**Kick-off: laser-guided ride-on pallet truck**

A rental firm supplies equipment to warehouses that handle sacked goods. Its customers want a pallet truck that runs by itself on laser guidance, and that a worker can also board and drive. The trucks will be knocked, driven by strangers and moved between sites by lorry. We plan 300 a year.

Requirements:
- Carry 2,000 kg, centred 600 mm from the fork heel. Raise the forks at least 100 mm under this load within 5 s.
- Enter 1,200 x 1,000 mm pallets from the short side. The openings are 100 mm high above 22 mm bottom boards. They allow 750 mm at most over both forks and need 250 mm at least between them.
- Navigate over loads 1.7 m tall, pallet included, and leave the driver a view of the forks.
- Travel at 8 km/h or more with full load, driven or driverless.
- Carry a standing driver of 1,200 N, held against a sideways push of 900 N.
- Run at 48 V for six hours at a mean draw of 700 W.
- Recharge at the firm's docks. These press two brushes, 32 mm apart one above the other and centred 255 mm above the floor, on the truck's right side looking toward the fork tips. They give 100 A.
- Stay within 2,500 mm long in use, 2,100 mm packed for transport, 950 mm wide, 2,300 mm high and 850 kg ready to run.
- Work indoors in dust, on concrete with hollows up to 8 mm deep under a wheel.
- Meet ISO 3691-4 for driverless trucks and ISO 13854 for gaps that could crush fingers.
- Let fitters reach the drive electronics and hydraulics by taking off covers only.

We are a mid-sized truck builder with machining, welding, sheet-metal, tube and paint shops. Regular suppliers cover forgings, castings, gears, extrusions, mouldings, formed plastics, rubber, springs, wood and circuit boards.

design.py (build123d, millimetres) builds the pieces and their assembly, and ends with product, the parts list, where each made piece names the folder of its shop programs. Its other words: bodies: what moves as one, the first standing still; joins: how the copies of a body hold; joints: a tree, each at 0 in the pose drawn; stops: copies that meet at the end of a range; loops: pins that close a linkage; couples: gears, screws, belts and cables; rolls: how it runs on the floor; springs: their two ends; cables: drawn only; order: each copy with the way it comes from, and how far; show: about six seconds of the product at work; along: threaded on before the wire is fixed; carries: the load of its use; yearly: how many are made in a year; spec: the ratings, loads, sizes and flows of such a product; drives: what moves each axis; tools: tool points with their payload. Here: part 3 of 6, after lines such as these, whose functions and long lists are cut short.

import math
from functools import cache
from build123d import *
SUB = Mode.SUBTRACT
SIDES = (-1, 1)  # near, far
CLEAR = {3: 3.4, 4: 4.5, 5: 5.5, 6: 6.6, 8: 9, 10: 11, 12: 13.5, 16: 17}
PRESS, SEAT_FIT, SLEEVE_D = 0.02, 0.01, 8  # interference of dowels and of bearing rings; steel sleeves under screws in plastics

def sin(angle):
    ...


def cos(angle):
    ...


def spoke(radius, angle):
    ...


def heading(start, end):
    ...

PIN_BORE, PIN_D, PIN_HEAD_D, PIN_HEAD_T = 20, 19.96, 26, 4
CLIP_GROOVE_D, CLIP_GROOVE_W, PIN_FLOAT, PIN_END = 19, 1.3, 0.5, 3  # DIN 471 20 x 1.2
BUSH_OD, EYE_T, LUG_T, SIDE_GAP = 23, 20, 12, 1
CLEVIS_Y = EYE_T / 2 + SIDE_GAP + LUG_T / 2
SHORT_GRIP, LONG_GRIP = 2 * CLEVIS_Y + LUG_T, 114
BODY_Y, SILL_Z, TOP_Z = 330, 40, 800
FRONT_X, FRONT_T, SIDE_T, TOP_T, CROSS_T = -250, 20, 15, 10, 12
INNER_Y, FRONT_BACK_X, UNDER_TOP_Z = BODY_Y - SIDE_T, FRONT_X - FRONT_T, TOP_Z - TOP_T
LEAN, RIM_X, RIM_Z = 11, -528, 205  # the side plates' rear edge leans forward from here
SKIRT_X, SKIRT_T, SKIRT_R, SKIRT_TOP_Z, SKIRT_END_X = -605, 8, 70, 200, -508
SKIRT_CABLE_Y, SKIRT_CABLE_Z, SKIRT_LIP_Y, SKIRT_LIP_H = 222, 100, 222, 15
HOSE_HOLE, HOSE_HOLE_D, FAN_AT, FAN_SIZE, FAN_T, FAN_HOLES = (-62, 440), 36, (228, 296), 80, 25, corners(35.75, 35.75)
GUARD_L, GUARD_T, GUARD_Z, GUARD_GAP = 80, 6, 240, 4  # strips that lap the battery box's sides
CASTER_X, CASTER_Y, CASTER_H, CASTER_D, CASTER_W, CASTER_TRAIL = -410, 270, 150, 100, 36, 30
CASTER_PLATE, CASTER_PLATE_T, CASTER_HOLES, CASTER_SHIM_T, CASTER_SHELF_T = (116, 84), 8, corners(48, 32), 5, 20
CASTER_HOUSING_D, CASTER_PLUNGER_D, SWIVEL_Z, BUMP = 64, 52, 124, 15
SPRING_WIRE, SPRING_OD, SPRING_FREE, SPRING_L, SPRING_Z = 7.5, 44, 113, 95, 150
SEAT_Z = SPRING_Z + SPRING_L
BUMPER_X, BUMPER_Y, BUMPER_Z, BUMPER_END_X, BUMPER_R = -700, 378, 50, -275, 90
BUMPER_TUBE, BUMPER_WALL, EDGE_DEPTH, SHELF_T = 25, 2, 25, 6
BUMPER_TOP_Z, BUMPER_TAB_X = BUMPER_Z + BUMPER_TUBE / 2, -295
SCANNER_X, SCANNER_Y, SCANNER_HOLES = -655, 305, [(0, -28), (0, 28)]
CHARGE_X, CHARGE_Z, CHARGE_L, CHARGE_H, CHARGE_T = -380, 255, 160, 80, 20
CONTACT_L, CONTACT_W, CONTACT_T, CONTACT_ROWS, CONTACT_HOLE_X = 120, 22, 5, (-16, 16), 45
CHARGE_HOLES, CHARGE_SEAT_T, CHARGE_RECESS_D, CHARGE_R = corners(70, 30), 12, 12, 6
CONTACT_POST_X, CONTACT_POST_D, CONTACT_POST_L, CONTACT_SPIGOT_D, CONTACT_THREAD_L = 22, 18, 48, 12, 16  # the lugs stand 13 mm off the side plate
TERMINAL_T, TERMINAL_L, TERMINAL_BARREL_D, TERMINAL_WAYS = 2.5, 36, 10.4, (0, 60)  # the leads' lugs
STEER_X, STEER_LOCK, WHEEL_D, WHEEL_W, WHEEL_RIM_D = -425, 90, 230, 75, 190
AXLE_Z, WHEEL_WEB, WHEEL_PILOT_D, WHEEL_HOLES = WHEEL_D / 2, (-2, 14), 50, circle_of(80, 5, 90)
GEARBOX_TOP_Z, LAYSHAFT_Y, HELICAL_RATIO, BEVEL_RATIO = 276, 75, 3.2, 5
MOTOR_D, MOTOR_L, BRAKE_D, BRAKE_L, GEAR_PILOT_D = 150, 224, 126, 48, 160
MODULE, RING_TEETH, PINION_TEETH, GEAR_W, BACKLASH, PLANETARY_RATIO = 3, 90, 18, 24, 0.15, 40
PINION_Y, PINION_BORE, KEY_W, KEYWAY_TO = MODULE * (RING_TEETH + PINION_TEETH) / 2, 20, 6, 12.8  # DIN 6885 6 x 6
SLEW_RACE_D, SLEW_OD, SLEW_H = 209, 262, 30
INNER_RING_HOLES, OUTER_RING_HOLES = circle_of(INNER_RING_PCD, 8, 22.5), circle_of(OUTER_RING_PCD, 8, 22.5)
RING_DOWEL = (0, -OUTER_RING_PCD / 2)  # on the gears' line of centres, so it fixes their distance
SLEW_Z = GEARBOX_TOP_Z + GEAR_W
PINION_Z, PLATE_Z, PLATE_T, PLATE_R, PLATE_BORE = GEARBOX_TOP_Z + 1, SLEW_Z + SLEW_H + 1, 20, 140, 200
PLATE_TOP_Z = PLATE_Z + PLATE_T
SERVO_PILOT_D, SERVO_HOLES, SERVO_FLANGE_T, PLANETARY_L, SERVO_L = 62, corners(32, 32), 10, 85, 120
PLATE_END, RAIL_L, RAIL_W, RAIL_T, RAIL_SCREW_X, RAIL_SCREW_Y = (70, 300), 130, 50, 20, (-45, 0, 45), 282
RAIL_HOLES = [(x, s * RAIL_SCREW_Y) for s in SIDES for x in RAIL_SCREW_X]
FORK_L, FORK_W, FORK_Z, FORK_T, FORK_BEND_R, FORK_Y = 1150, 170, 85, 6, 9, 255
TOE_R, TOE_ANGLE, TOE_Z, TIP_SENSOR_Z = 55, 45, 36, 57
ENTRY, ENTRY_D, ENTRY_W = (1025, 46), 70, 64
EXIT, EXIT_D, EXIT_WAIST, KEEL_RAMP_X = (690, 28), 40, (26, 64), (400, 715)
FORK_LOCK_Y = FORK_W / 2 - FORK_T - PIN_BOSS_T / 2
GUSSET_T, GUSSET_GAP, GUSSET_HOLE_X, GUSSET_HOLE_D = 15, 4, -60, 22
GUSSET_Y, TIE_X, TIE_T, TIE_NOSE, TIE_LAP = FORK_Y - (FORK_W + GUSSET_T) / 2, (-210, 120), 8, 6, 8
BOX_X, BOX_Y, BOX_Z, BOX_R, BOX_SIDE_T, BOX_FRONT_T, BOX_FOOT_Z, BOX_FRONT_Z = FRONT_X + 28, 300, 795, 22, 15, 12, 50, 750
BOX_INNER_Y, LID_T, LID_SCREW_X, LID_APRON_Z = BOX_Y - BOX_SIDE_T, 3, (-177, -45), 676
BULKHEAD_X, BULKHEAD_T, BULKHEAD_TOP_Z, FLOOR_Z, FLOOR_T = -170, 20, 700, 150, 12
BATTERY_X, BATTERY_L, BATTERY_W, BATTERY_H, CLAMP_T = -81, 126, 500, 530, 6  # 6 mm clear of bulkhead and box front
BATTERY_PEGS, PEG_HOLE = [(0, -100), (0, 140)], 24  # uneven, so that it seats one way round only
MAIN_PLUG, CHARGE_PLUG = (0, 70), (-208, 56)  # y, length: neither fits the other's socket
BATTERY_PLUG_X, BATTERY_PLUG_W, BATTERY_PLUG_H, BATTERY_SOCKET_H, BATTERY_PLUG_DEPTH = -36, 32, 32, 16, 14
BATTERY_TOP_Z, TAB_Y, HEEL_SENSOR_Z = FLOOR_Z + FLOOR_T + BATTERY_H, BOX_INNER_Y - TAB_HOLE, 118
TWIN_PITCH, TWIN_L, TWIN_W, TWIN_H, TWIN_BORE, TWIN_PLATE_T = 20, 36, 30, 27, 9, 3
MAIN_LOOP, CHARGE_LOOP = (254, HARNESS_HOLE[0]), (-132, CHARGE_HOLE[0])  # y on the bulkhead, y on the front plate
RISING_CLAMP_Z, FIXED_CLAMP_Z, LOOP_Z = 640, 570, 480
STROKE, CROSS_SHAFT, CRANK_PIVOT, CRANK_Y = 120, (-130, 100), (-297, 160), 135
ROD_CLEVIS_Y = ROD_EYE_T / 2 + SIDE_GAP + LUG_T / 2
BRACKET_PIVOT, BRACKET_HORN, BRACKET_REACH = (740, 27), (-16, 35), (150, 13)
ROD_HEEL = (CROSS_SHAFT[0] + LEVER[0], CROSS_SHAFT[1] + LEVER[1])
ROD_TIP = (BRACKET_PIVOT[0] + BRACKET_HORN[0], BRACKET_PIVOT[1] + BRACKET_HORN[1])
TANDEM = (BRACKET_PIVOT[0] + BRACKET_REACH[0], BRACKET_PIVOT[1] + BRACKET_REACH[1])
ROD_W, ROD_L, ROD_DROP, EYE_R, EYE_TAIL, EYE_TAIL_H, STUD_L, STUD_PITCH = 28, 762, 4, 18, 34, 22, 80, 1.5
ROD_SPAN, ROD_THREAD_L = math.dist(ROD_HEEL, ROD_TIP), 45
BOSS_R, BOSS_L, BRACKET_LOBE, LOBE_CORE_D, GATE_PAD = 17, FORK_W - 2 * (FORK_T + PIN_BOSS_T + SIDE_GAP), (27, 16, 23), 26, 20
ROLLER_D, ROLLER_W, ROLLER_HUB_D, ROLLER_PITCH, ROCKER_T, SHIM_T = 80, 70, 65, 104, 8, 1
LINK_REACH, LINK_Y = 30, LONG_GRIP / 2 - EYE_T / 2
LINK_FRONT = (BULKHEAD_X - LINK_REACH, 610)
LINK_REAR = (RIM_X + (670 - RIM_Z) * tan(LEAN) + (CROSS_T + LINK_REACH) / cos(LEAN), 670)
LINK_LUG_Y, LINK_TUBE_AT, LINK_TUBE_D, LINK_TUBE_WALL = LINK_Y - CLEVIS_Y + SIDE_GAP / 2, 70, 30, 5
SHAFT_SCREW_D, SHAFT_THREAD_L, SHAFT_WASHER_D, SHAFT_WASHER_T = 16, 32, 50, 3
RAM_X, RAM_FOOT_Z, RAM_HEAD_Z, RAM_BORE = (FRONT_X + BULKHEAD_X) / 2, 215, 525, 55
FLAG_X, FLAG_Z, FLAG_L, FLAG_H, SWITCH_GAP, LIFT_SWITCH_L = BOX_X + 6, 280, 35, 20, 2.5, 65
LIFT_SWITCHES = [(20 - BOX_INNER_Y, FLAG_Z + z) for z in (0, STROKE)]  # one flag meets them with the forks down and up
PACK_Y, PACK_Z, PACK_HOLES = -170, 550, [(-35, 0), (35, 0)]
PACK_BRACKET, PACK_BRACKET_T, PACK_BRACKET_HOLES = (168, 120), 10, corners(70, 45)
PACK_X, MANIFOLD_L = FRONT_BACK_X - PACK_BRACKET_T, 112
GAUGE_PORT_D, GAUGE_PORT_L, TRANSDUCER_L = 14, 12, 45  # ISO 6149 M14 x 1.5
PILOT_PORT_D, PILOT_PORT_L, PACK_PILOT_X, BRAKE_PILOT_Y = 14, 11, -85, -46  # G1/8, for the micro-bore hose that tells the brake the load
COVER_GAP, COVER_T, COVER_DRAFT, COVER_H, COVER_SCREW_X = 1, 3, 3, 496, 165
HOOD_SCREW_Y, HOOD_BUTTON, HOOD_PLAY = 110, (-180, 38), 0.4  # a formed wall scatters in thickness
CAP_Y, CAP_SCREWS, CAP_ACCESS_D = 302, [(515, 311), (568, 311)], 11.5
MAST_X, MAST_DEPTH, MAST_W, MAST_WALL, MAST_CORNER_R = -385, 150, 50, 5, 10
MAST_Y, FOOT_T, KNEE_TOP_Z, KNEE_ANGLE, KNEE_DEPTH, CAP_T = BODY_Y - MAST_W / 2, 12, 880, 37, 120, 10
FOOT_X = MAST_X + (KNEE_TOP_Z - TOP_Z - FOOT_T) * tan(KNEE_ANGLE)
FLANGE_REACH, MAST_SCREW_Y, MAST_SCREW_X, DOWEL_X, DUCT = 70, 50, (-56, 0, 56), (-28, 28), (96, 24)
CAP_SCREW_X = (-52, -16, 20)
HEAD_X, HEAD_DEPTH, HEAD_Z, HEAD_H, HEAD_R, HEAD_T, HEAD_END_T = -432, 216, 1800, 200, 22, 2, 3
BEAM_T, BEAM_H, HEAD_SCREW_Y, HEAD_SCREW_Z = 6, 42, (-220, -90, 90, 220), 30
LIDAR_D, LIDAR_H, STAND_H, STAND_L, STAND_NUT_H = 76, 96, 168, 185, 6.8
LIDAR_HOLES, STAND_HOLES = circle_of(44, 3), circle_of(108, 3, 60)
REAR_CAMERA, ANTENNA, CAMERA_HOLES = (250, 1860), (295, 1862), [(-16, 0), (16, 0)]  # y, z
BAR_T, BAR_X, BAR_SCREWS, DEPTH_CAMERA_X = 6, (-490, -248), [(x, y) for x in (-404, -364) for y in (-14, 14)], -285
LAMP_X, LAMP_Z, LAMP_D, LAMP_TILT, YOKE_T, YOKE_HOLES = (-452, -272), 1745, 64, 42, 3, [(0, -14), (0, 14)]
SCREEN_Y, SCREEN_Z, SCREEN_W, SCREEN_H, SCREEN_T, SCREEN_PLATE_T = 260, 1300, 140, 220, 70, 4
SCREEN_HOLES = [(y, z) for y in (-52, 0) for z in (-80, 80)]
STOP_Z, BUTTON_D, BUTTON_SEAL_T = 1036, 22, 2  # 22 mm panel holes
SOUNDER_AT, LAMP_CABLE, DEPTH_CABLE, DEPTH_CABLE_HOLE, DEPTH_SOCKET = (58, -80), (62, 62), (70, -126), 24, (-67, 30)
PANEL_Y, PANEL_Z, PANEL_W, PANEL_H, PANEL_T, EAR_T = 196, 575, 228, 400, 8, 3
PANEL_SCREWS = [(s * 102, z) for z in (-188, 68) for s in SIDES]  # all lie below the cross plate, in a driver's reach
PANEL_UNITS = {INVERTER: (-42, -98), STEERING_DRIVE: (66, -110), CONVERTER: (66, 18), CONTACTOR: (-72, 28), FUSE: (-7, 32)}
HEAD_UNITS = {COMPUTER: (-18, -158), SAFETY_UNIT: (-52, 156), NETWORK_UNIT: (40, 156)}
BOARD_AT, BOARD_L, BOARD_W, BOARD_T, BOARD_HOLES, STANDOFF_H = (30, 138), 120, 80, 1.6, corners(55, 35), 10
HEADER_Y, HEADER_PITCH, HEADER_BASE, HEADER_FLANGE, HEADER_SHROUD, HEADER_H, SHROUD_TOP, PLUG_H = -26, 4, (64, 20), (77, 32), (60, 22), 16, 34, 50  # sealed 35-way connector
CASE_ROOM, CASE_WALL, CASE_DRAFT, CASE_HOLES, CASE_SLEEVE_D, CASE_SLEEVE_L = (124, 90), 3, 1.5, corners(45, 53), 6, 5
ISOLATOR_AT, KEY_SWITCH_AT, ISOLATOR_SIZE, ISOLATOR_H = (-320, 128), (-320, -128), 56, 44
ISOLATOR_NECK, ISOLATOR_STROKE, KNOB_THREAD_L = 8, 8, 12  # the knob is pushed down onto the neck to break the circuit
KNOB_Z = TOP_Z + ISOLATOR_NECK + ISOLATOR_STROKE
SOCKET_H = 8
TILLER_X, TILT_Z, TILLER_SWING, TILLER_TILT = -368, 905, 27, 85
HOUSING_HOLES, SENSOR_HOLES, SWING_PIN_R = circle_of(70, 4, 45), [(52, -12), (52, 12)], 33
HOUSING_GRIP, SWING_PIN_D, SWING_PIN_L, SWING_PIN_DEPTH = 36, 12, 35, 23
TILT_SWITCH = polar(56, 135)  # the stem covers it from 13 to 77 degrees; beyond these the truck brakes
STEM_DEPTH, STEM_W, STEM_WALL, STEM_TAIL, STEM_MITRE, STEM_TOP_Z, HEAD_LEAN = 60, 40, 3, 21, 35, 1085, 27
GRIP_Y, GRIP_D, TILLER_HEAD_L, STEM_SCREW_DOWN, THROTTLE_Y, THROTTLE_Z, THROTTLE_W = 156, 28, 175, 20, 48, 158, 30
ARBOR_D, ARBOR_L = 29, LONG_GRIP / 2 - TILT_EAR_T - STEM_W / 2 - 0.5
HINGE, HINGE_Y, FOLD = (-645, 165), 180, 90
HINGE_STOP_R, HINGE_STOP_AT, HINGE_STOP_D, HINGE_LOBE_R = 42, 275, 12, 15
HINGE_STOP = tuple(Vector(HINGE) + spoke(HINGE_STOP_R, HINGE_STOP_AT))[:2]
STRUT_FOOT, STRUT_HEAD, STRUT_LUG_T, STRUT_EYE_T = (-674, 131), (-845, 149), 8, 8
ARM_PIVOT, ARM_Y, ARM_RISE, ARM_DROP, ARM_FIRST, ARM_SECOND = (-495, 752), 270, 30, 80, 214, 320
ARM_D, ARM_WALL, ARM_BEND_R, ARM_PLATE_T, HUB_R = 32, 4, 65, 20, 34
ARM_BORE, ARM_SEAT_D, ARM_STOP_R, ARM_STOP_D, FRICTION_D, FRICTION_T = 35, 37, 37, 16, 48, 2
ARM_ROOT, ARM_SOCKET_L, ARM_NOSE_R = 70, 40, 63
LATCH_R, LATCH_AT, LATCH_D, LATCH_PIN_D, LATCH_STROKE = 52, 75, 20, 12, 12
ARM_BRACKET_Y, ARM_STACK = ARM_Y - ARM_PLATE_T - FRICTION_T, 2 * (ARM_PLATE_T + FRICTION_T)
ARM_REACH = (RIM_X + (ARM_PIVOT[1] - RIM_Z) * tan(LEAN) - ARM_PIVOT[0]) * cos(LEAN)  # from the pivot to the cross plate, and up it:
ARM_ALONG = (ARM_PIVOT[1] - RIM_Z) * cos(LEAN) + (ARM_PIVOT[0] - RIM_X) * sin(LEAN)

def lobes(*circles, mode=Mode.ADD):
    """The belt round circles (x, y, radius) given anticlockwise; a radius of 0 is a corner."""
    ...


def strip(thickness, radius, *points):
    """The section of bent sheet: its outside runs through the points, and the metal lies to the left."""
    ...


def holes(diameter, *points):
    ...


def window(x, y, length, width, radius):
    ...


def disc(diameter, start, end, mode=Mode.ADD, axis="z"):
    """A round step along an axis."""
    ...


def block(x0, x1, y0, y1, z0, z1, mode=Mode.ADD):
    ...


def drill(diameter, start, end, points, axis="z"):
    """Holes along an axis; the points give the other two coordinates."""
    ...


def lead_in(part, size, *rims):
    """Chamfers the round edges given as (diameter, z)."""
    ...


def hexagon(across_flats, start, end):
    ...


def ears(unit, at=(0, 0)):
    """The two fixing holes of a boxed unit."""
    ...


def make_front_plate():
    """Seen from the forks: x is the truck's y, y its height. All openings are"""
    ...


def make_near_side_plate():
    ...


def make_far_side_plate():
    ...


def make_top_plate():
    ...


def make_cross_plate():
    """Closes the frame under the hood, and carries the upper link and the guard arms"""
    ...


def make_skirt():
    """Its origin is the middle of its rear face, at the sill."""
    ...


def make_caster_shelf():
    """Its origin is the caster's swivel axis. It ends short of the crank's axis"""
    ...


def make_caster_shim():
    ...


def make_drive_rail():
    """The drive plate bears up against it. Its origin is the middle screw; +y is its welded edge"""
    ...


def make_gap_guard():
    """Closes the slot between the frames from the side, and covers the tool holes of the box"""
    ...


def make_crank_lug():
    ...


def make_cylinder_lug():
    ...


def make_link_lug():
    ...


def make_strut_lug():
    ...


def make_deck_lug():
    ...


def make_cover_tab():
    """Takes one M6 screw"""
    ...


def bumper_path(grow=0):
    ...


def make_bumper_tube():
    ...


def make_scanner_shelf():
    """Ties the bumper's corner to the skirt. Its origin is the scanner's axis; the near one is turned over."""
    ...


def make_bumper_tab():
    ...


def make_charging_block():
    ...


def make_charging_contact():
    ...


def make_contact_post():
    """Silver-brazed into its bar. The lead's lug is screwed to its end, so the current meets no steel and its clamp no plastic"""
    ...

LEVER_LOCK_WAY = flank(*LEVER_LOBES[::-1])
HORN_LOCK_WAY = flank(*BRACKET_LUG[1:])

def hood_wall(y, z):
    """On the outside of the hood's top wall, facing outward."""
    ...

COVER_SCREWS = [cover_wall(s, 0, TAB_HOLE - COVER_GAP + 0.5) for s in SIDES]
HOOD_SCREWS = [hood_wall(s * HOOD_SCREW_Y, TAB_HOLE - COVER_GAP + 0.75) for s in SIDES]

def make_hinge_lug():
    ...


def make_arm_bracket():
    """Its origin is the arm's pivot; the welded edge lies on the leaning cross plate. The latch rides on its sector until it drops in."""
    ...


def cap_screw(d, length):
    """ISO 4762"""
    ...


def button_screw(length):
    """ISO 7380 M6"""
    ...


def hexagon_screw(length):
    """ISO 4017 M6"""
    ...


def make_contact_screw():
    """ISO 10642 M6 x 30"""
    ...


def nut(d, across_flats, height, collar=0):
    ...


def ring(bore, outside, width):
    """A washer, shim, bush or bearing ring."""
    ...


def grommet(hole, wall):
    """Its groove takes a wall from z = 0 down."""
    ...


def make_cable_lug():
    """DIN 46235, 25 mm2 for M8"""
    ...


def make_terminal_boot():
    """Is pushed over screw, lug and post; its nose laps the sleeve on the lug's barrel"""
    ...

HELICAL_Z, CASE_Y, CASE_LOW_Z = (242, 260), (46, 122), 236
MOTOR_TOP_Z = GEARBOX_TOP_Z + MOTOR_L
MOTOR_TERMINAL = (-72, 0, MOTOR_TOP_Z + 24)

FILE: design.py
@cache
def make_traction_stator():
    with BuildPart() as motor:
        disc(MOTOR_D, GEARBOX_TOP_Z, MOTOR_TOP_Z)
        for k in range(7):  # cooling ribs
            add(Pos(0, 0, GEARBOX_TOP_Z + 92 + 16 * k) * ring(MOTOR_D - 14, MOTOR_D + 2, 8), mode=SUB)
        disc(100, GEARBOX_TOP_Z + 35, MOTOR_TOP_Z - 35, SUB)
        disc(24.1, GEARBOX_TOP_Z, MOTOR_TOP_Z, SUB)
        block(-77, -64, -18, 18, MOTOR_TOP_Z, MOTOR_TERMINAL[2])
    return motor.part


@cache
def make_traction_rotor():
    with BuildPart() as rotor:
        disc(98.6, GEARBOX_TOP_Z + 42, MOTOR_TOP_Z - 42)
        disc(24, HELICAL_Z[1], MOTOR_TOP_Z + BRAKE_L + 20)
        disc(34, *HELICAL_Z)
    return rotor.part


@cache
def make_brake():
    """Spring-applied; a piston adds to the springs as the lift pressure rises."""
    with BuildPart() as brake:
        disc(BRAKE_D, 0, BRAKE_L)
        add(Pos(0, 0, 10) * ring(BRAKE_D - 14, BRAKE_D + 2, 8), mode=SUB)
        disc(24.1, 0, BRAKE_L, SUB)
        with Locations((0, BRAKE_PILOT_Y)):
            disc(PILOT_PORT_D, BRAKE_L, BRAKE_L + PILOT_PORT_L)
    return brake.part


@cache
def make_traction_encoder():
    with BuildPart() as encoder:
        disc(58, 0, 28)
        disc(24.1, 0, 22, SUB)
        lead_in(encoder, 2, (58, 28))
    return encoder.part


@cache
def make_drive_wheel_hub():
    with BuildPart() as hub:
        disc(WHEEL_RIM_D, -WHEEL_W / 2, WHEEL_W / 2, axis="y")
        disc(WHEEL_RIM_D - 26, -WHEEL_W / 2, WHEEL_WEB[0], SUB, "y")
        disc(WHEEL_RIM_D - 26, WHEEL_WEB[1], WHEEL_W / 2, SUB, "y")
        disc(WHEEL_PILOT_D, *WHEEL_WEB, SUB, "y")
        drill(CLEAR[12], *WHEEL_WEB, WHEEL_HOLES, "y")
    return hub.part


@cache
def make_drive_tyre():
    with BuildPart() as tyre:
        disc(WHEEL_D, -WHEEL_W / 2, WHEEL_W / 2, axis="y")
        fillet(tyre.edges().filter_by(GeomType.CIRCLE), 6)
        disc(WHEEL_RIM_D, -WHEEL_W / 2, WHEEL_W / 2, SUB, "y")
    return tyre.part


@cache
def make_slewing_inner_ring():
    with BuildPart() as inner:
        add(ring(GEAR_PILOT_D, SLEW_RACE_D - 0.1, SLEW_H))
        drill(CLEAR[8], 0, SLEW_H, INNER_RING_HOLES)
    return inner.part


@cache
def make_slewing_outer_ring():
    with BuildPart() as outer:
        add(ring(SLEW_RACE_D, SLEW_OD, SLEW_H))
        drill(8, 0, SLEW_H, OUTER_RING_HOLES)
        drill(8.04, 0, SLEW_H, [RING_DOWEL])
    return outer.part


@cache
def make_steering_gearbox():
    with BuildPart() as case:
        with BuildSketch():
            RectangleRounded(80, 80, 8)
            holes(CLEAR[6], *SERVO_HOLES)
        extrude(amount=SERVO_FLANGE_T)
        disc(SERVO_PILOT_D - 0.1, -12, 0)
        disc(64, SERVO_FLANGE_T, PLANETARY_L)
        disc(52, 30, PLANETARY_L - 10, SUB)
        disc(26.1, -12, 30, SUB)
        disc(14.1, PLANETARY_L - 10, PLANETARY_L, SUB)
    return case.part


@cache
def make_steering_output():
    """Planet carrier and keyed shaft."""
    end = PINION_Z - PLATE_TOP_Z
    with BuildPart() as shaft:
        disc(50, 31, 55)
        disc(26, end + GEAR_W, 31)
        disc(PINION_BORE - 0.02, end + 0.5, end + GEAR_W)
        block(0, KEYWAY_TO - 0.3, 0.02 - KEY_W / 2, KEY_W / 2 - 0.02, end + 2, end + GEAR_W - 2)
        disc(8, end, end + 20, SUB)
        disc(14.5, 39, 55, SUB)
    return shaft.part


@cache
def make_steering_stator():
    with BuildPart() as motor:
        with BuildSketch() as square:
            Rectangle(60, 60)
            chamfer(square.vertices(), 8)
        extrude(amount=SERVO_L)
        disc(38, 15, SERVO_L - 15, SUB)
        disc(14.1, 0, SERVO_L, SUB)
        block(-10, 10, 30, 42, SERVO_L - 30, SERVO_L - 8)
    return motor.part


@cache
def make_steering_rotor():
    with BuildPart() as rotor:
        disc(37, 20, SERVO_L - 20)
        disc(14, 40 - PLANETARY_L, SERVO_L - 1)
    return rotor.part


@cache
def make_steering_encoder():
    with BuildPart() as encoder:
        disc(56, 0, 28)
        lead_in(encoder, 3, (56, 28))
    return encoder.part


# ---------------------------------------------------------------- other bought units


PLUNGER_TOP_Z, PLUNGER_COLLAR_H = SEAT_Z - BUMP, 8


@cache
def make_caster_plate():
    """Flange and spring housing, which holds both stops of the plunger; its origin is on the floor"""
    with BuildPart() as plate:
        with BuildSketch(Plane.XY.offset(CASTER_H)):
            RectangleRounded(*CASTER_PLATE, 8)
            holes(CLEAR[8], *CASTER_HOLES)
        extrude(amount=-CASTER_PLATE_T)
        disc(CASTER_HOUSING_D, CASTER_H, SEAT_Z + 8)
        disc(CASTER_PLUNGER_D + 0.1, SWIVEL_Z, SEAT_Z, SUB)
        disc(CASTER_PLUNGER_D + 4.1, PLUNGER_TOP_Z - PLUNGER_COLLAR_H, SEAT_Z, SUB)
    return plate.part


@cache
def make_caster_plunger():
    with BuildPart() as plunger:
        disc(40, SWIVEL_Z - 12, SWIVEL_Z)
        disc(CASTER_PLUNGER_D, SWIVEL_Z, PLUNGER_TOP_Z)
        disc(CASTER_PLUNGER_D + 4, PLUNGER_TOP_Z - PLUNGER_COLLAR_H, PLUNGER_TOP_Z)
        disc(SPRING_OD + 2, SPRING_Z, PLUNGER_TOP_Z, SUB)
    return plunger.part


@cache
def make_caster_fork():
    top, y = SWIVEL_Z - 0.1, CASTER_W / 2 + 1
    with BuildPart() as fork:
        disc(70, top - 18, top)
        for start in (y, -y - 5):
            with BuildSketch(Plane.XZ.offset(start)):
                lobes((CASTER_TRAIL, CASTER_D / 2, 15), (25, top - 16, 0), (-25, top - 16, 0))
            extrude(amount=5)
        disc(40.1, top - 12.1, top, SUB)
        with Locations((CASTER_TRAIL, 0, CASTER_D / 2)):
            disc(12, -y, y, axis="y")
            disc(19, y, y + 12, axis="y")
            disc(19, -y - 12, -y, axis="y")
    return fork.part


@cache
def make_caster_wheel():
    with BuildPart() as wheel:
        disc(CASTER_D, -CASTER_W / 2, CASTER_W / 2, axis="y")
        fillet(wheel.edges().filter_by(GeomType.CIRCLE), 5)
        disc(12.1, -CASTER_W, CASTER_W, SUB, "y")
    return wheel.part


RAM_L, BARREL_L = RAM_HEAD_Z - RAM_FOOT_Z, 255


def cylinder_eye(way):
    lobes((0, 0, 21), (way * 19, way * 42, 0), (-way * 19, way * 42, 0))
    holes(PIN_BORE + 0.04, (0, 0))


@cache
def make_cylinder_barrel():
    """G1/4 port"""
    with BuildPart() as barrel:
        with BuildSketch(Plane.XZ):
            cylinder_eye(1)
        extrude(amount=EYE_T / 2, both=True)
        disc(RAM_BORE + 10, 42, BARREL_L)
        with Locations((0, 0, 58)):
            disc(22, -46, 0, axis="y")
        disc(RAM_BORE + 0.1, 66, 66 + 30 + STROKE, SUB)
        disc(35.1, 66, BARREL_L, SUB)
    return barrel.part


@cache
def make_cylinder_rod():
    with BuildPart() as rod:
        with BuildSketch(Plane.XZ):
            cylinder_eye(-1)
        extrude(amount=EYE_T / 2, both=True)
        disc(35, 66 - RAM_L, -42)
        disc(RAM_BORE, 66 - RAM_L, 96 - RAM_L)
    return rod.part


@cache
def make_power_pack():
    """Tank below, manifold with valves, motor and its contactor above; its origin is the mounting face"""
    with BuildPart() as pack:
        block(-MANIFOLD_L, 0, -55, 55, -32, 32)
        with Locations((-58, 0)):
            disc(108, -105, -32)
            disc(108, 32, 190)
            disc(70, 190, 195)
        with Locations((-85, 0, 0)):
            disc(32, -95, -55, axis="y")
        block(-82, -34, -86, -50, 90, 150)
        with Locations((-30, 0, 0)):
            disc(20, 55, 66, axis="y")
        with Locations((PACK_PILOT_X, 0, 0)):  # on the ram's side of the check valve, behind an orifice
            disc(PILOT_PORT_D, 55, 55 + PILOT_PORT_L, axis="y")
        drill(10, -20, 0, PACK_HOLES, "x")
        disc(GAUGE_PORT_D, -MANIFOLD_L, GAUGE_PORT_L + 3 - MANIFOLD_L, SUB, "x")
    return pack.part


@cache
def make_pressure_transducer():
    """Weighs the load: it reads the ram's side of the check valve"""
    with BuildPart() as transducer:
        disc(GAUGE_PORT_D, -GAUGE_PORT_L, 0)
        add(hexagon(22, 0, 8))
        disc(20, 8, TRANSDUCER_L - 12)
        disc(12, TRANSDUCER_L - 12, TRANSDUCER_L)
    return transducer.part


@cache
def battery_plug(length):
    """Two shrouded poles, pilot contacts and a handle. Its origin is the face that seats on the socket"""
    with BuildPart() as plug:
        with BuildSketch(Plane.YZ):
            with Locations((0, BATTERY_PLUG_H)):
                RectangleRounded(length - 4, 56, 10)
                window(0, 0, length - 16, 44, 5)
        extrude(amount=4, both=True)
        for inset, height in ((0, BATTERY_PLUG_H), (5.95, -BATTERY_PLUG_DEPTH)):
            with BuildSketch():
                RectangleRounded(BATTERY_PLUG_W - inset, length - inset, 3)
            extrude(amount=height)
    return plug.part


@cache
def make_battery():
    """It has no bare terminal: a touch-proof socket for the truck, and one for the charging leads"""
    with BuildPart() as pack:
        with BuildSketch():
            RectangleRounded(BATTERY_L, BATTERY_W, 6)
        extrude(amount=BATTERY_H)
        with Locations(*BATTERY_PEGS):  # they centre it as it is set down
            Cone(2.5, PEG_HOLE / 2 - 1.5, FLOOR_T, align=(Align.CENTER, Align.CENTER, Align.MAX))
        for inset, depth, mode in ((0, BATTERY_SOCKET_H, Mode.ADD), (6, BATTERY_PLUG_DEPTH + 1, SUB)):
            with BuildSketch(Plane.XY.offset(BATTERY_H + BATTERY_SOCKET_H)):
                for y, length in (MAIN_PLUG, CHARGE_PLUG):
                    with Locations((BATTERY_PLUG_X, y)):
                        RectangleRounded(BATTERY_PLUG_W - inset, length - inset, 3)
            extrude(amount=-depth, mode=mode)
        for s in SIDES:  # lifting eyes
            with BuildSketch(Plane.YZ.offset(s * 45)):
                with Locations((s * 74, BATTERY_H + 22)):
                    lobes((-24, -22, 0), (24, -22, 0), (0, 0, 20))
                    holes(22, (0, 0))
            extrude(amount=3, both=True)
    return pack.part


@cache
def boxed_unit(size):
    """An electronic unit on a flange with two ears, its sockets on the front"""
    length, width, height = size
    with BuildPart() as unit:
        with BuildSketch():
            RectangleRounded(min(length, 40), width + 28, 5)
            holes(CLEAR[5], *ears(size))
        extrude(amount=EAR_T)
        with BuildSketch():
            RectangleRounded(length, width, 5)
        extrude(amount=height)
        for s in SIDES:
            block(-0.4 * length, 0.4 * length, s * 0.18 * width, s * 0.38 * width, height, height + SOCKET_H)
    return unit.part


@cache
def make_fan():
    """With a ring guard over its blades"""
    with BuildPart() as fan:
        with BuildSketch():
            RectangleRounded(FAN_SIZE, FAN_SIZE, 4)
            holes(CLEAR[4], *FAN_HOLES)
            for d in (76, 62, 48):
                Circle(d / 2, mode=SUB)
                Circle(d / 2 - 5)
            Rectangle(FAN_SIZE, 3)
            Rectangle(3, FAN_SIZE)
        extrude(amount=FAN_T)
    return fan.part


@cache
def make_scanner():
    with BuildPart() as scanner:
        with BuildSketch():
            RectangleRounded(88, 92, 20)
        extrude(amount=42)
        with Locations((0, 0, 42)):
            Cone(36, 42, 32, align=(Align.CENTER, Align.CENTER, Align.MIN))
        disc(86, 74, 82)
        drill(6, 0, 12, SCANNER_HOLES)
    return scanner.part


@cache
def make_safety_edge():
    with BuildPart() as edge:
        with BuildSketch():
            strip(EDGE_DEPTH, BUMPER_R + BUMPER_TUBE / 2, *bumper_path(BUMPER_TUBE / 2 + EDGE_DEPTH))
        extrude(amount=BUMPER_TUBE / 2, both=True)
        chamfer([e for e in edge.edges().filter_by(Axis.Z, reverse=True) if (e @ 0.5).X < -EDGE_DEPTH or abs((e @ 0.5).Y) > BUMPER_Y + EDGE_DEPTH + 5], 8)
    return edge.part


@cache
def make_lidar():
    with BuildPart() as lidar:
        disc(LIDAR_D, 0, LIDAR_H - 42)
        disc(LIDAR_D - 8, LIDAR_H - 42, LIDAR_H - 12)
        disc(LIDAR_D - 2, LIDAR_H - 12, LIDAR_H)
        lead_in(lidar, 4, (LIDAR_D - 2, LIDAR_H))
        disc(14, -10, 0)
        drill(5, 0, 10, LIDAR_HOLES)
    return lidar.part

@cache
def make_depth_camera():
    with BuildPart() as camera:
        with BuildSketch():
            RectangleRounded(68, 110, 10)
        extrude(amount=110)
        drill(5, 0, 10, [(-20, y) for y, _ in CAMERA_HOLES])
        drill(24, 30, 34, [(-28, 75), (28, 75)], "x")
        with Locations((0, 0, DEPTH_SOCKET[1])):  # M12 socket
            disc(12, DEPTH_SOCKET[0], 0, axis="y")
    return camera.part


@cache
def make_rear_camera():
    with BuildPart() as camera:
        with BuildSketch():
            RectangleRounded(52, 50, 8)
        extrude(amount=66)
        disc(38, 66, 90)
        disc(28, 87, 90, SUB)
        drill(5, 0, 10, CAMERA_HOLES)
    return camera.part


@cache
def make_spot_lamp():
    """It shines along +x."""
    with BuildPart() as lamp:
        disc(LAMP_D, -28, 28, axis="x")
        fillet(lamp.edges().filter_by(GeomType.CIRCLE).sort_by(Axis.X)[0], 16)
        disc(LAMP_D - 10, 24, 28, SUB, "x")
        disc(18, -LAMP_D / 2 - 2, LAMP_D / 2 + 2, axis="y")
        for s in SIDES:
            disc(5, s * (LAMP_D / 2 - 8), s * (LAMP_D / 2 + 2), SUB, "y")
    return lamp.part


@cache
def make_lamp_lens():
    with BuildPart() as lens:
        disc(LAMP_D - 10, 24, 31, axis="x")
        fillet(lens.edges().filter_by(GeomType.CIRCLE).sort_by(Axis.X)[-1], 3)
    return lens.part


@cache
def make_screen():
    with BuildPart() as screen:
        with BuildSketch():
            RectangleRounded(SCREEN_W, SCREEN_H, 8)
        extrude(amount=-SCREEN_T)
        block(14 - SCREEN_W / 2, SCREEN_W / 2 - 14, 22 - SCREEN_H / 2, SCREEN_H / 2 - 22, -SCREEN_T, 2 - SCREEN_T, SUB)
        drill(5, -10, 0, SCREEN_HOLES)
    return screen.part


@cache
def make_stop_button():
    with BuildPart() as button:
        disc(BUTTON_D, -24, 0)
        disc(30, 0, 8)
        disc(18, 8, 15)
        disc(42, 15, 29)
        fillet(button.edges().filter_by(GeomType.CIRCLE).sort_by(Axis.Z)[-1], 9)
    return button.part


@cache
def panel_unit(head, height, knob=0):
    """A switch or sounder with an M22 barrel."""
    with BuildPart() as unit:
        disc(BUTTON_D, -26, 0)
        disc(head, 0, height)
        lead_in(unit, 2, (head, height))
        if knob:
            block(-head / 2 + 4, head / 2 - 4, -3, 3, height, height + knob)
    return unit.part


@cache
def make_isolator():
    """Hangs under the top plate by its M22 neck"""
    with BuildPart() as switch:
        with BuildSketch():
            RectangleRounded(ISOLATOR_SIZE, ISOLATOR_SIZE, 10)
        extrude(amount=-ISOLATOR_H)
        disc(BUTTON_D, 0, TOP_T + ISOLATOR_NECK)
        disc(10.1, -ISOLATOR_STROKE, TOP_T + ISOLATOR_NECK, SUB)
    return switch.part


@cache
def make_isolator_plunger():
    """Its origin is the knob's lower face"""
    with BuildPart() as plunger:
        disc(10, UNDER_TOP_Z - KNOB_Z, KNOB_THREAD_L)
    return plunger.part


@cache
def make_isolator_knob():
    with BuildPart() as knob:
        disc(24, 0, 5)
        disc(46, 5, 18)
        fillet(knob.edges().filter_by(GeomType.CIRCLE).sort_by(Axis.Z)[-1], 8)
        disc(10, 0, KNOB_THREAD_L, SUB)
    return knob.part


@cache
def make_latch_body():
    """Its origin is on the face that it is screwed against"""
    with BuildPart() as body:
        add(hexagon(24, 0, 8))
        disc(LATCH_D, -ARM_PLATE_T, 0)
        disc(LATCH_PIN_D + 0.1, -ARM_PLATE_T, 8, SUB)
    return body.part


@cache
def make_latch_pin():
    with BuildPart() as plunger:
        disc(LATCH_PIN_D, -ARM_PLATE_T - LATCH_STROKE, 8)
        disc(16, 8, 18)
        disc(28, 18, 28)
        lead_in(plunger, 1, (LATCH_PIN_D, -ARM_PLATE_T - LATCH_STROKE))
        lead_in(plunger, 3, (28, 28))
    return plunger.part


@cache
def make_antenna():
    with BuildPart() as antenna:
        disc(8, -12, 0)
        disc(18, 0, 48)
        fillet(antenna.edges().filter_by(GeomType.CIRCLE).sort_by(Axis.Z)[-1], 6)
    return antenna.part


@cache
def barrel_sensor(d, length):
    """Threaded all along; its face is at the origin."""
    with BuildPart() as sensor:
        disc(d, -length, 0)
        disc(d - 5, -1, 0, SUB)
    return sensor.part


@cache
def make_tiller_encoder():
    with BuildPart() as encoder:
        with BuildSketch():
            lobes((0, 0, 25), *[(*hole, 6.5) for hole in SENSOR_HOLES])
            holes(CLEAR[5], *SENSOR_HOLES)
        extrude(amount=-EAR_T)
        disc(52, -22, 0)
        disc(34.1, -22, 0, SUB)
    return encoder.part


@cache
def make_tiller_head():
    """A leaning body with a loop grip each side; its spigot enters the stem."""
    lean = Rot(0, -HEAD_LEAN, 0)
    rows = [(4, 66, 52), (45, 84, 78), (110, 92, 92), (TILLER_HEAD_L - 20, 80, 86), (TILLER_HEAD_L, 66, 74)]  # height, depth, width
    with BuildPart() as head:
        for z, depth, width in rows:
            with BuildSketch(Plane.XY.moved(lean).offset(z + 12)):
                RectangleRounded(depth, width, 20)
        loft()
        with BuildSketch():
            RectangleRounded(STEM_DEPTH + 6, STEM_W + 6, 9)
        extrude(amount=40)
        for s in SIDES:
            path = lean * grip_path(s)
            add(Solid.sweep(Face(Wire.make_circle(GRIP_D / 2, Plane(path @ 0, z_dir=path % 0))), path))
        with BuildSketch():
            RectangleRounded(STEM_DEPTH - 2 * STEM_WALL - 0.4, STEM_W - 2 * STEM_WALL - 0.4, 4)
        extrude(amount=-2 * STEM_SCREW_DOWN)
        drill(6, -STEM_W, STEM_W, [(0, -STEM_SCREW_DOWN)], "y")
        with Locations(lean * Pos(0, 0, THROTTLE_Z)):
            disc(40, -THROTTLE_Y, THROTTLE_Y, axis="y")
    return head.part


def grip_path(side):
    with BuildLine() as path:
        FilletPolyline((0, side * 20, 50), (0, side * (GRIP_Y - 20), 34), (0, side * GRIP_Y, 112), (0, side * 20, 118), radius=30)
    return path.wire()


@cache
def make_throttle_wing():
    with BuildPart() as wing:
        with BuildSketch(Plane.XZ):
            lobes((0, 0, 22), (-26, 14, 8))
            lobes((0, 0, 22), (26, -6, 8))
        extrude(amount=THROTTLE_W / 2, both=True)
    return wing.part


@cache
def make_belly_button():
    with BuildPart() as button:
        with BuildSketch():
            RectangleRounded(64, 72, 19)
        extrude(amount=26)
        fillet(button.edges().group_by(Axis.Z)[-1], 14)
    return button.part


STRUT_L = math.dist(STRUT_FOOT, STRUT_HEAD)
STRUT_STROKE = 70


def strut_eye():
    disc(17, -STRUT_EYE_T / 2, STRUT_EYE_T / 2)
    disc(8.1, -STRUT_EYE_T, STRUT_EYE_T, SUB)


@cache
def make_gas_spring_tube():
    with BuildPart() as tube:
        disc(STRUT_EYE_T - 1, 6, 26, axis="x")
        disc(18, 26, STRUT_L - 34, axis="x")
        strut_eye()
        disc(7.1, 36, STRUT_L, SUB, "x")
    return tube.part


@cache
def make_gas_spring_rod():
    with BuildPart() as rod:
        disc(7, 40 - STRUT_L, -6, axis="x")
        strut_eye()
    return rod.part


@cache
def make_shoulder_screw():
    """ISO 7379 8 x 10, M6"""
    with BuildPart() as screw:
        disc(13, 10, 15.5)
        disc(8, 0, 10)
        disc(6, -STRUT_LUG_T, 0)
        add(hexagon(4, 12.5, 15.5), mode=SUB)
    return screw.part


# ---------------------------------------------------------------- places

UP, DOWN, FORE, AFT, FAR, NEAR = (0, 0, 1), (0, 0, -1), (1, 0, 0), (-1, 0, 0), (0, 1, 0), (0, -1, 0)
OUTWARD, INWARD = (-cos(LEAN), 0, sin(LEAN)), (cos(LEAN), 0, -sin(LEAN))


def xyz(point, y=0):
    return point[0], y, point[1]


def side_view(point, y=0, turn=0):
    """For pieces drawn as seen from the near side."""
    return Location(Plane(xyz(point, y), x_dir=FORE, z_dir=NEAR)) * Rot(0, 0, turn)


def end_view(x, y=0, z=0, way=1):
    """For pieces drawn as seen from the fork tips, or with way = -1 from the platform."""
    return Location(Plane((x, y, z), x_dir=(0, way, 0), z_dir=(way, 0, 0)))


def facing(point, way):
    return Location(Plane(point, z_dir=way))


def on(place, points, z=0, flip=False):
    return [place * Pos(x, y, z) * Rot(180 * flip, 0, 0) for x, y in points]


def pin_at(point, y, grip, side):
    """A pin centred on y, with its head on that side."""
    return facing(xyz(point, y + side * (grip + PIN_FLOAT) / 2), (0, side, 0))


def clip_on(pin_place, grip):
    return pin_place * Pos(0, 0, -grip - PIN_FLOAT - CLIP_GROOVE_W + 0.05)


def centred(point, y, width):
    return side_view(point, y + width / 2)


EDGE = Location(Plane((RIM_X, 0, RIM_Z), x_dir=(sin(LEAN), 0, cos(LEAN)), z_dir=OUTWARD))
COVERS = EDGE * Pos(0, 0, COVER_GAP)
UNIT, SERVO, TILLER = Pos(STEER_X, 0, 0), Pos(STEER_X, PINION_Y, PLATE_TOP_Z), Pos(TILLER_X, 0, TOP_Z)
HEAD, PANEL = Pos(HEAD_X, 0, HEAD_Z), end_view(FRONT_BACK_X, PANEL_Y, PANEL_Z, -1)
CHARGE, SCREEN = side_view((CHARGE_X, CHARGE_Z), -BODY_Y), end_view(MAST_X - MAST_DEPTH / 2, SCREEN_Y, SCREEN_Z)
TILLER_HEAD = Pos(TILLER_X, 0, STEM_TOP_Z)
LEANING = TILLER_HEAD * Rot(0, -HEAD_LEAN, 0)
BOARD = PANEL * Pos(-BOARD_AT[0], BOARD_AT[1], PANEL_T + STANDOFF_H)
BOARD_CASE, HEADER = BOARD * Pos(0, 0, -STANDOFF_H), BOARD * Pos(0, HEADER_Y, BOARD_T)
REAR_VIEW = end_view(HEAD_X - HEAD_DEPTH / 2, *REAR_CAMERA, -1)
FAN = end_view(FRONT_BACK_X, *FAN_AT, -1)
PACK = end_view(FRONT_BACK_X, PACK_Y, PACK_Z)
TRANSDUCER = facing((PACK_X - MANIFOLD_L, PACK_Y, PACK_Z), AFT)
TOOL_HOLES = [facing(xyz(point, s * BODY_Y), (0, s, 0)) for s in SIDES for point in (CRANK_PIVOT, LINK_REAR)]
# Each loop's clamps, on the bulkhead and on the front plate; the main loop has two stacked at each end, for power and for signals
CHARGE_CLAMPS, MAIN_CLAMPS = ([end_view(BULKHEAD_X, rising, RISING_CLAMP_Z, -1), end_view(FRONT_X, fixed, FIXED_CLAMP_Z)] for rising, fixed in (CHARGE_LOOP, MAIN_LOOP))
STACKED_CLAMPS = [p * Pos(0, 0, TWIN_H) for p in MAIN_CLAMPS]
CASTERS = [Pos(CASTER_X, s * CASTER_Y, 0) for s in SIDES]
SCANNERS = [Pos(SCANNER_X, s * SCANNER_Y, BUMPER_TOP_Z) for s in SIDES]
LAMPS = [Pos(x, 0, LAMP_Z) * Rot(0, 0, turn) * Rot(0, LAMP_TILT, 0) for x, turn in zip(LAMP_X, (180, 0))]
ARM_PIVOTS = [facing(xyz(ARM_PIVOT, s * (ARM_BRACKET_Y - ARM_PLATE_T / 2)), (0, s, 0)) for s in SIDES]
ROLLERS = [((TANDEM[0] + k * ROLLER_PITCH / 2, TANDEM[1]), s * FORK_Y) for s in SIDES for k in SIDES]
ROD_WAY = heading(ROD_HEEL, (ROD_TIP[0], ROD_TIP[1] - ROD_DROP))
ROD_START = ROD_SPAN * cos(heading(ROD_HEEL, ROD_TIP) - ROD_WAY) - EYE_TAIL - ROD_L
RODS = [side_view(ROD_HEEL, s * FORK_Y, ROD_WAY) * Rot(0, 90, 0) for s in SIDES]
LINK_WAY, STRUT_WAY = heading(LINK_REAR, LINK_FRONT), heading(STRUT_FOOT, STRUT_HEAD)
STRUT_LUG_Y = STRUT_EYE_T / 2 + SIDE_GAP
ARM_STOP = tuple(Vector(ARM_PIVOT) + spoke(ARM_STOP_R, -LEAN))[:2]
ARBOR_Y = (STEM_W + ARBOR_L + 0.5) / 2
UNITS = {size: PANEL * Pos(-y, z, PANEL_T) for size, (y, z) in PANEL_UNITS.items()} | {size: HEAD * Pos(*at, BEAM_T) for size, at in HEAD_UNITS.items()}

PINS = {  # name: grip, places
    "Short pin": (SHORT_GRIP, [
        *[pin_at(CRANK_PIVOT, s * CRANK_Y, SHORT_GRIP, s) for s in SIDES],
        *[pin_at((RAM_X, z), 0, SHORT_GRIP, 1) for z in (RAM_FOOT_Z, RAM_HEAD_Z)],
        *[pin_at(HINGE, s * HINGE_Y, SHORT_GRIP, -s) for s in SIDES]]),
    "Long pin": (LONG_GRIP, [
        *[pin_at(point, 0, LONG_GRIP, s) for point, s in ((LINK_REAR, 1), (LINK_FRONT, -1), ((TILLER_X, TILT_Z), 1))],
        *[pin_at(TANDEM, s * FORK_Y, LONG_GRIP, s) for s in SIDES]]),
}
# Flush pins, with the cross hole toward +z: on the forks' outer flanges, the inner crank levers and the brackets' near lugs
FORK_PINS = [side_view(point, s * FORK_Y, 180 * (s > 0)) * Rot(180 * (s > 0), 0, 0) for point in (BRACKET_PIVOT, ENTRY, EXIT) for s in SIDES]
ROD_PINS = [
    *[side_view(ROD_HEEL, s * FORK_Y, LEVER_LOCK_WAY - 90) * Rot(0, 180 * (s < 0), 0) for s in SIDES],
    *[side_view(ROD_TIP, s * FORK_Y, HORN_LOCK_WAY - 90) for s in SIDES]]
FORK_LOCKS = [p * Pos(0, 0, FORK_LOCK_Y) * Rot(0, 0, -90) for p in FORK_PINS]
ROD_LOCKS = [p * Pos(0, 0, ROD_CLEVIS_Y) * Rot(0, 0, 90) for p in ROD_PINS]
TERMINALS = [CHARGE * Pos(CONTACT_POST_X, z, CHARGE_T - CONTACT_POST_L) * Rot(0, 0, way) * Rot(180, 0, 0) for z, way in zip(CONTACT_ROWS, TERMINAL_WAYS)]
BUSHES = {  # the piece that each bush is pressed into
    **{f"Crank arm-{k}": [(CRANK_PIVOT, s * CRANK_Y)] for k, s in enumerate(SIDES, 1)},
    **{f"Link arm-{k}": [(LINK_REAR, s * LINK_Y), (LINK_FRONT, s * LINK_Y)] for k, s in enumerate(SIDES, 1)},
    **{f"Roller bracket-{k}": [(BRACKET_PIVOT, s * FORK_Y + e * (BOSS_L - EYE_T) / 2) for e in SIDES] for k, s in enumerate(SIDES, 1)},
    **{f"Platform arm-{k}": [(HINGE, s * HINGE_Y)] for k, s in enumerate(SIDES, 1)},
}
SCREWS = {  # name: standard, thread, length, places
    "Caster screw": ("ISO4762", 8, 30, [p for c in CASTERS for p in on(c, CASTER_HOLES, CASTER_H - CASTER_PLATE_T, True)]),
    "Rail screw": ("ISO4762", 12, 40, on(UNIT, RAIL_HOLES, PLATE_TOP_Z + RAIL_T)),
    "Outer ring screw": ("ISO4762", 8, 40, on(UNIT, OUTER_RING_HOLES, PLATE_TOP_Z)),
    "Inner ring screw": ("ISO4762", 8, 65, on(UNIT, INNER_RING_HOLES, SLEW_Z + SLEW_H)),
    "Wheel screw": ("ISO4762", 12, 35, on(side_view((STEER_X, AXLE_Z), WHEEL_WEB[0]), WHEEL_HOLES)),
    "Servo screw": ("ISO4762", 6, 25, on(SERVO, SERVO_HOLES, SERVO_FLANGE_T)),
    "Pinion screw": ("ISO4762", 8, 20, [facing((STEER_X, PINION_Y, PINION_Z - 3), DOWN)]),
    "Shaft screw": ("ISO4762", SHAFT_SCREW_D, 30, [facing(xyz(CROSS_SHAFT, s * (BOX_Y + 0.25 + SHAFT_WASHER_T)), (0, s, 0)) for s in SIDES]),
    "Pack screw": ("ISO4762", 10, 25, on(PACK, PACK_HOLES)),
    "Pack bracket screw": ("ISO4762", 8, 25, on(PACK, PACK_BRACKET_HOLES, -PACK_BRACKET_T, True)),
    "Panel screw": ("ISO4762", 6, 25, on(PANEL, PANEL_SCREWS, PANEL_T)),
    "Terminal screw": ("ISO4762", 8, 16, [p * Pos(0, 0, TERMINAL_T + 2) for p in TERMINALS]),
    "Drive box screw": ("ISO4762", 5, 10, [p for size in PANEL_UNITS for p in on(UNITS[size], ears(size), EAR_T)]),
    "Head box screw": ("ISO4762", 5, 8, [p for size in HEAD_UNITS for p in on(UNITS[size], ears(size), EAR_T)]),
    "Fan screw": ("ISO4762", 4, 35, on(FAN, FAN_HOLES, FAN_T)),
    "Board screw": ("ISO4762", 3, 6, on(BOARD, BOARD_HOLES, BOARD_T)),
    "Board cover screw": ("ISO4762", 4, 12, on(BOARD_CASE, CASE_HOLES, CASE_SLEEVE_L)),
    "Cable clamp screw": ("ISO4017", 6, 40, [p * Pos(0, 0, TWIN_H + TWIN_PLATE_T) for p in CHARGE_CLAMPS]),
    "Clamp stack screw": ("ISO4017", 6, 70, [p * Pos(0, 0, TWIN_H + TWIN_PLATE_T) for p in STACKED_CLAMPS]),
    "Block screw": ("ISO4762", 6, 25, on(CHARGE, CHARGE_HOLES, CHARGE_SEAT_T)),
    "Scanner screw": ("ISO7380", 6, 16, [p for c in SCANNERS for p in on(c, SCANNER_HOLES, 0, True)]),
    "Housing screw": ("ISO4762", 6, 45, on(TILLER, HOUSING_HOLES, HOUSING_GRIP)),
    "Encoder screw": ("ISO4762", 5, 10, on(TILLER, SENSOR_HOLES, -TOP_T - EAR_T, True)),
    "Tiller head screw": ("ISO7380", 6, 12, [facing((TILLER_X, s * STEM_W / 2, STEM_TOP_Z - STEM_SCREW_DOWN), (0, s, 0)) for s in SIDES]),
    "Foot screw": ("ISO4762", 10, 25, [Pos(FOOT_X + x, s * (MAST_Y - MAST_SCREW_Y), TOP_Z + FOOT_T) for s in SIDES for x in MAST_SCREW_X]),
    "Beam screw": ("ISO4762", 10, 16, [Pos(MAST_X + x, s * (MAST_Y - MAST_SCREW_Y), HEAD_Z + BEAM_T) for s in SIDES for x in CAP_SCREW_X]),
    "Bar screw": ("ISO7380", 6, 12, on(Pos(), BAR_SCREWS, HEAD_Z + BEAM_T)),
    "Lidar screw": ("ISO4762", 5, 12, on(HEAD, LIDAR_HOLES, STAND_H, True)),
    "Yoke screw": ("ISO4762", 5, 8, [p for x in LAMP_X for p in on(Pos(x, 0, 0), YOKE_HOLES, HEAD_Z - BAR_T - YOKE_T, True)]),
    "Lamp screw": ("ISO4762", 5, 10, [facing((x, s * (LAMP_D / 2 + 2 + YOKE_T), LAMP_Z), (0, s, 0)) for x in LAMP_X for s in SIDES]),
    "Depth camera screw": ("ISO4762", 5, 12, [facing((DEPTH_CAMERA_X - 20, y, HEAD_Z - BAR_T), DOWN) for y, _ in CAMERA_HOLES]),
    "Rear camera screw": ("ISO4762", 5, 10, on(REAR_VIEW, CAMERA_HOLES, -HEAD_T, True)),
    "Screen screw": ("ISO4762", 5, 10, on(SCREEN, SCREEN_HOLES)),
    "Head cover screw": ("ISO7380", 6, 10, [facing((HEAD_X + s * HEAD_DEPTH / 2, y, HEAD_Z + HEAD_SCREW_Z), (s, 0, 0)) for s in SIDES for y in HEAD_SCREW_Y]),
    "Cover screw": ("ISO7380", 6, 10, [COVERS * p for p in COVER_SCREWS]),
    "Hood screw": ("ISO7380", 6, 10, [COVERS * p * Pos(0, 0, HOOD_PLAY) for p in HOOD_SCREWS]),
    "Cap screw": ("ISO7380", 6, 12, [EDGE * Pos(x, s * y, COVER_T + 0.1) for s in SIDES for x, y in CAP_SCREWS]),
    "Clamp screw": ("ISO7380", 6, 12, [Pos(BATTERY_X, s * TAB_Y, BATTERY_TOP_Z + CLAMP_T) for s in SIDES]),
    "Lid screw": ("ISO7380", 6, 10, [Pos(x, s * TAB_Y, BOX_Z) for s in SIDES for x in LID_SCREW_X]),
}
CONTACT_SCREWS = on(CHARGE, [(s * CONTACT_HOLE_X, z) for z in CONTACT_ROWS for s in SIDES], CHARGE_T)
STRUT_SCREWS = [side_view(point, STRUT_LUG_Y) for point in (STRUT_FOOT, STRUT_HEAD)]
STOP_BUTTONS = [*[facing((MAST_X, s * BODY_Y, STOP_Z), (0, s, 0)) for s in SIDES], COVERS * hood_wall(*HOOD_BUTTON) * Pos(0, 0, 0.85 * BUTTON_SEAL_T)]
ANTENNAS = [facing((HEAD_X + HEAD_DEPTH / 2, s * ANTENNA[0], ANTENNA[1]), FORE) for s in SIDES]
PALLET_SENSORS = [*[facing((FORK_L - 1, s * FORK_Y, TIP_SENSOR_Z), FORE) for s in SIDES], facing((-1, 0, HEEL_SENSOR_Z), FORE)]
SWITCHES = [facing((FLAG_X - SWITCH_GAP, y, z), FORE) for y, z in LIFT_SWITCHES]
TILT_SWITCHES = [facing((TILLER_X + TILT_SWITCH[0], s * (STEM_W / 2 + SWITCH_GAP), TILT_Z + TILT_SWITCH[1]), (0, -s, 0)) for s in SIDES]
PLATFORM_SWITCH = facing((HINGE_STOP[0] + HINGE_LOBE_R + SWITCH_GAP, -HINGE_Y, HINGE_STOP[1]), AFT)
ARM_SWITCHES = [EDGE * Pos(ARM_ALONG, s * ARM_Y, ARM_REACH - ARM_NOSE_R - SWITCH_GAP) for s in SIDES]
LATCHES = [facing(xyz(tuple(Vector(ARM_PIVOT) + spoke(LATCH_R, LATCH_AT)), s * (ARM_Y + ARM_PLATE_T / 2)), (0, s, 0)) for s in SIDES]
TOE_INSIDE = TOE_R - math.sqrt((TOE_R - FORK_T) ** 2 - 12**2)  # where a 24 mm nut meets the band
SENSOR_NUTS = [p * Pos(0, 0, -3 - depth) for p, depth in zip(PALLET_SENSORS, (TOE_INSIDE, TOE_INSIDE, BOX_FRONT_T))]
SKIRT_GROMMETS = [facing((SKIRT_X, s * SKIRT_CABLE_Y, SKIRT_CABLE_Z), AFT) for s in SIDES]
GUSSET_GROMMETS = [facing((GUSSET_HOLE_X, s * (GUSSET_Y - GUSSET_T / 2), HEEL_SENSOR_Z), (0, -s, 0)) for s in SIDES]


def screws(name):
    standard, d, length, places = SCREWS[name]
    shape = cap_screw(d, length) if standard == "ISO4762" else hexagon_screw(length) if standard == "ISO4017" else button_screw(length)
    return [place * shape for place in places]


def sleeves(name, length):
    return [place * Pos(0, 0, -length) * ring(6.3, SLEEVE_D, length) for place in SCREWS[name][3]]


if __name__ == "__main__":
    assembly = Compound(children=[
        end_view(FRONT_BACK_X) * make_front_plate(),  # Front plate-1
        side_view((0, 0), SIDE_T / 2 - BODY_Y) * make_near_side_plate(),  # Near side plate-1
        side_view((0, 0), BODY_Y - SIDE_T / 2) * make_far_side_plate(),  # Far side plate-1
        Pos(0, 0, UNDER_TOP_Z) * make_top_plate(),  # Top plate-1
        EDGE * make_cross_plate(),  # Cross plate-1
        Pos(SKIRT_X, 0, SILL_Z) * make_skirt(),  # Skirt-1
        *[c * Pos(0, 0, CASTER_H + CASTER_SHIM_T) * make_caster_shelf() for c in CASTERS],  # Caster shelf
        *[UNIT * Pos(0, s * RAIL_SCREW_Y, PLATE_TOP_Z) * Rot(0, 0, 90 * (1 - s)) * make_drive_rail() for s in SIDES],  # Drive rail
        *[side_view((FRONT_X, 0), s * (BOX_Y + GUARD_GAP + GUARD_T / 2)) * make_gap_guard() for s in SIDES],  # Gap guard
        *[side_view(CRANK_PIVOT, s * CRANK_Y + e * CLEVIS_Y, 180) * make_crank_lug() for s in SIDES for e in SIDES],  # Crank lug
        *[side_view((RAM_X, z), s * CLEVIS_Y, turn) * make_cylinder_lug() for z, turn in ((RAM_FOOT_Z, 0), (RAM_HEAD_Z, 180)) for s in SIDES],  # Cylinder lug
        *[side_view(point, s * LINK_LUG_Y, turn) * make_link_lug() for point, turn in ((LINK_REAR, -LEAN), (LINK_FRONT, 180)) for s in SIDES],  # Link lug
        *[side_view(HINGE, s * HINGE_Y + e * CLEVIS_Y) * make_hinge_lug() for s in SIDES for e in SIDES],  # Hinge lug
        side_view(STRUT_FOOT, STRUT_LUG_Y + STRUT_LUG_T / 2, 180) * make_strut_lug(),  # Strut lug-1
        side_view(STRUT_HEAD, STRUT_LUG_Y + STRUT_LUG_T / 2, -90) * make_deck_lug(),  # Deck lug-1
        *[side_view(ARM_PIVOT, s * ARM_BRACKET_Y, -LEAN) * make_arm_bracket() for s in SIDES],  # Arm bracket
        *[COVERS * p * Pos(0, 0, -COVER_T - 0.1) * make_cover_tab() for p in COVER_SCREWS + HOOD_SCREWS],  # Cover tab
        *[Pos(x, s * TAB_Y, z) * Rot(0, 0, -90 * s) * make_cover_tab() for s in SIDES for x, z in ((BATTERY_X, BATTERY_TOP_Z), *[(x, BOX_Z - LID_T) for x in LID_SCREW_X])],  # Cover tab
        Pos(BUMPER_X, 0, BUMPER_Z) * make_bumper_tube(),  # Bumper tube-1
        Pos(BUMPER_X, 0, BUMPER_Z) * make_safety_edge(),  # Safety edge-1
        *[c * Pos(0, 0, SHELF_T / 2) * Rot(90 * (1 - s), 0, 0) * make_scanner_shelf() for c, s in zip(SCANNERS, SIDES)],  # Scanner shelf
        *[Pos(BUMPER_TAB_X, s * (BODY_Y + BUMPER_Y + 6) / 2, BUMPER_TOP_Z) * make_bumper_tab() for s in SIDES],  # Bumper tab
        *[c * Pos(0, 0, SHELF_T) * make_scanner() for c in SCANNERS],  # Safety scanner
        *screws("Scanner screw"),  # Scanner screw
        *[c * Pos(0, 0, CASTER_H) * make_caster_shim() for c in CASTERS],  # Caster shim
        *[c * make_caster_plate() for c in CASTERS],  # Caster plate
        *[c * Pos(0, 0, SPRING_Z) * ring(SPRING_OD - 2 * SPRING_WIRE, SPRING_OD, SPRING_L) for c in CASTERS],  # Caster spring
        *[c * make_caster_plunger() for c in CASTERS],  # Caster plunger
        *[c * make_caster_fork() for c in CASTERS],  # Caster fork
        *[c * Pos(CASTER_TRAIL, 0, CASTER_D / 2) * make_caster_wheel() for c in CASTERS],  # Caster wheel
        *screws("Caster screw"),  # Caster screw
        CHARGE * make_charging_block(),  # Charging block-1
        *[CHARGE * Pos(0, z, CHARGE_T) * make_charging_contact() for z in CONTACT_ROWS],  # Charging contact
        *[CHARGE * Pos(CONTACT_POST_X, z, CHARGE_T - CONTACT_POST_L) * make_contact_post() for z in CONTACT_ROWS],  # Contact post

        *[p * make_cable_lug() for p in TERMINALS],  # Cable lug
        *[p * Pos(0, 0, TERMINAL_T) * ring(8.4, 18, 2) for p in TERMINALS],  # Terminal washer
        *screws("Terminal screw"),  # Terminal screw
        *[p * Pos(16, 0, 5) * Rot(0, 90, 0) * ring(TERMINAL_BARREL_D, TERMINAL_BARREL_D + 2, 24) for p in TERMINALS],  # Lug sleeve
        *[p * make_terminal_boot() for p in TERMINALS],  # Terminal boot
        *[p * make_contact_screw() for p in CONTACT_SCREWS],  # Contact screw
        *[p * Pos(0, 0, -CHARGE_T) * Rot(180, 0, 0) * nut(6, 10, 5.2, 1.8) for p in CONTACT_SCREWS],  # Contact nut
        *sleeves("Block screw", CHARGE_SEAT_T),  # Block sleeve
        *screws("Block screw"),  # Block screw
        *[p * grommet(22, SKIRT_T) for p in SKIRT_GROMMETS],  # Skirt grommet
        facing((FRONT_X, *HOSE_HOLE), FORE) * grommet(HOSE_HOLE_D, FRONT_T),  # Hose grommet-1
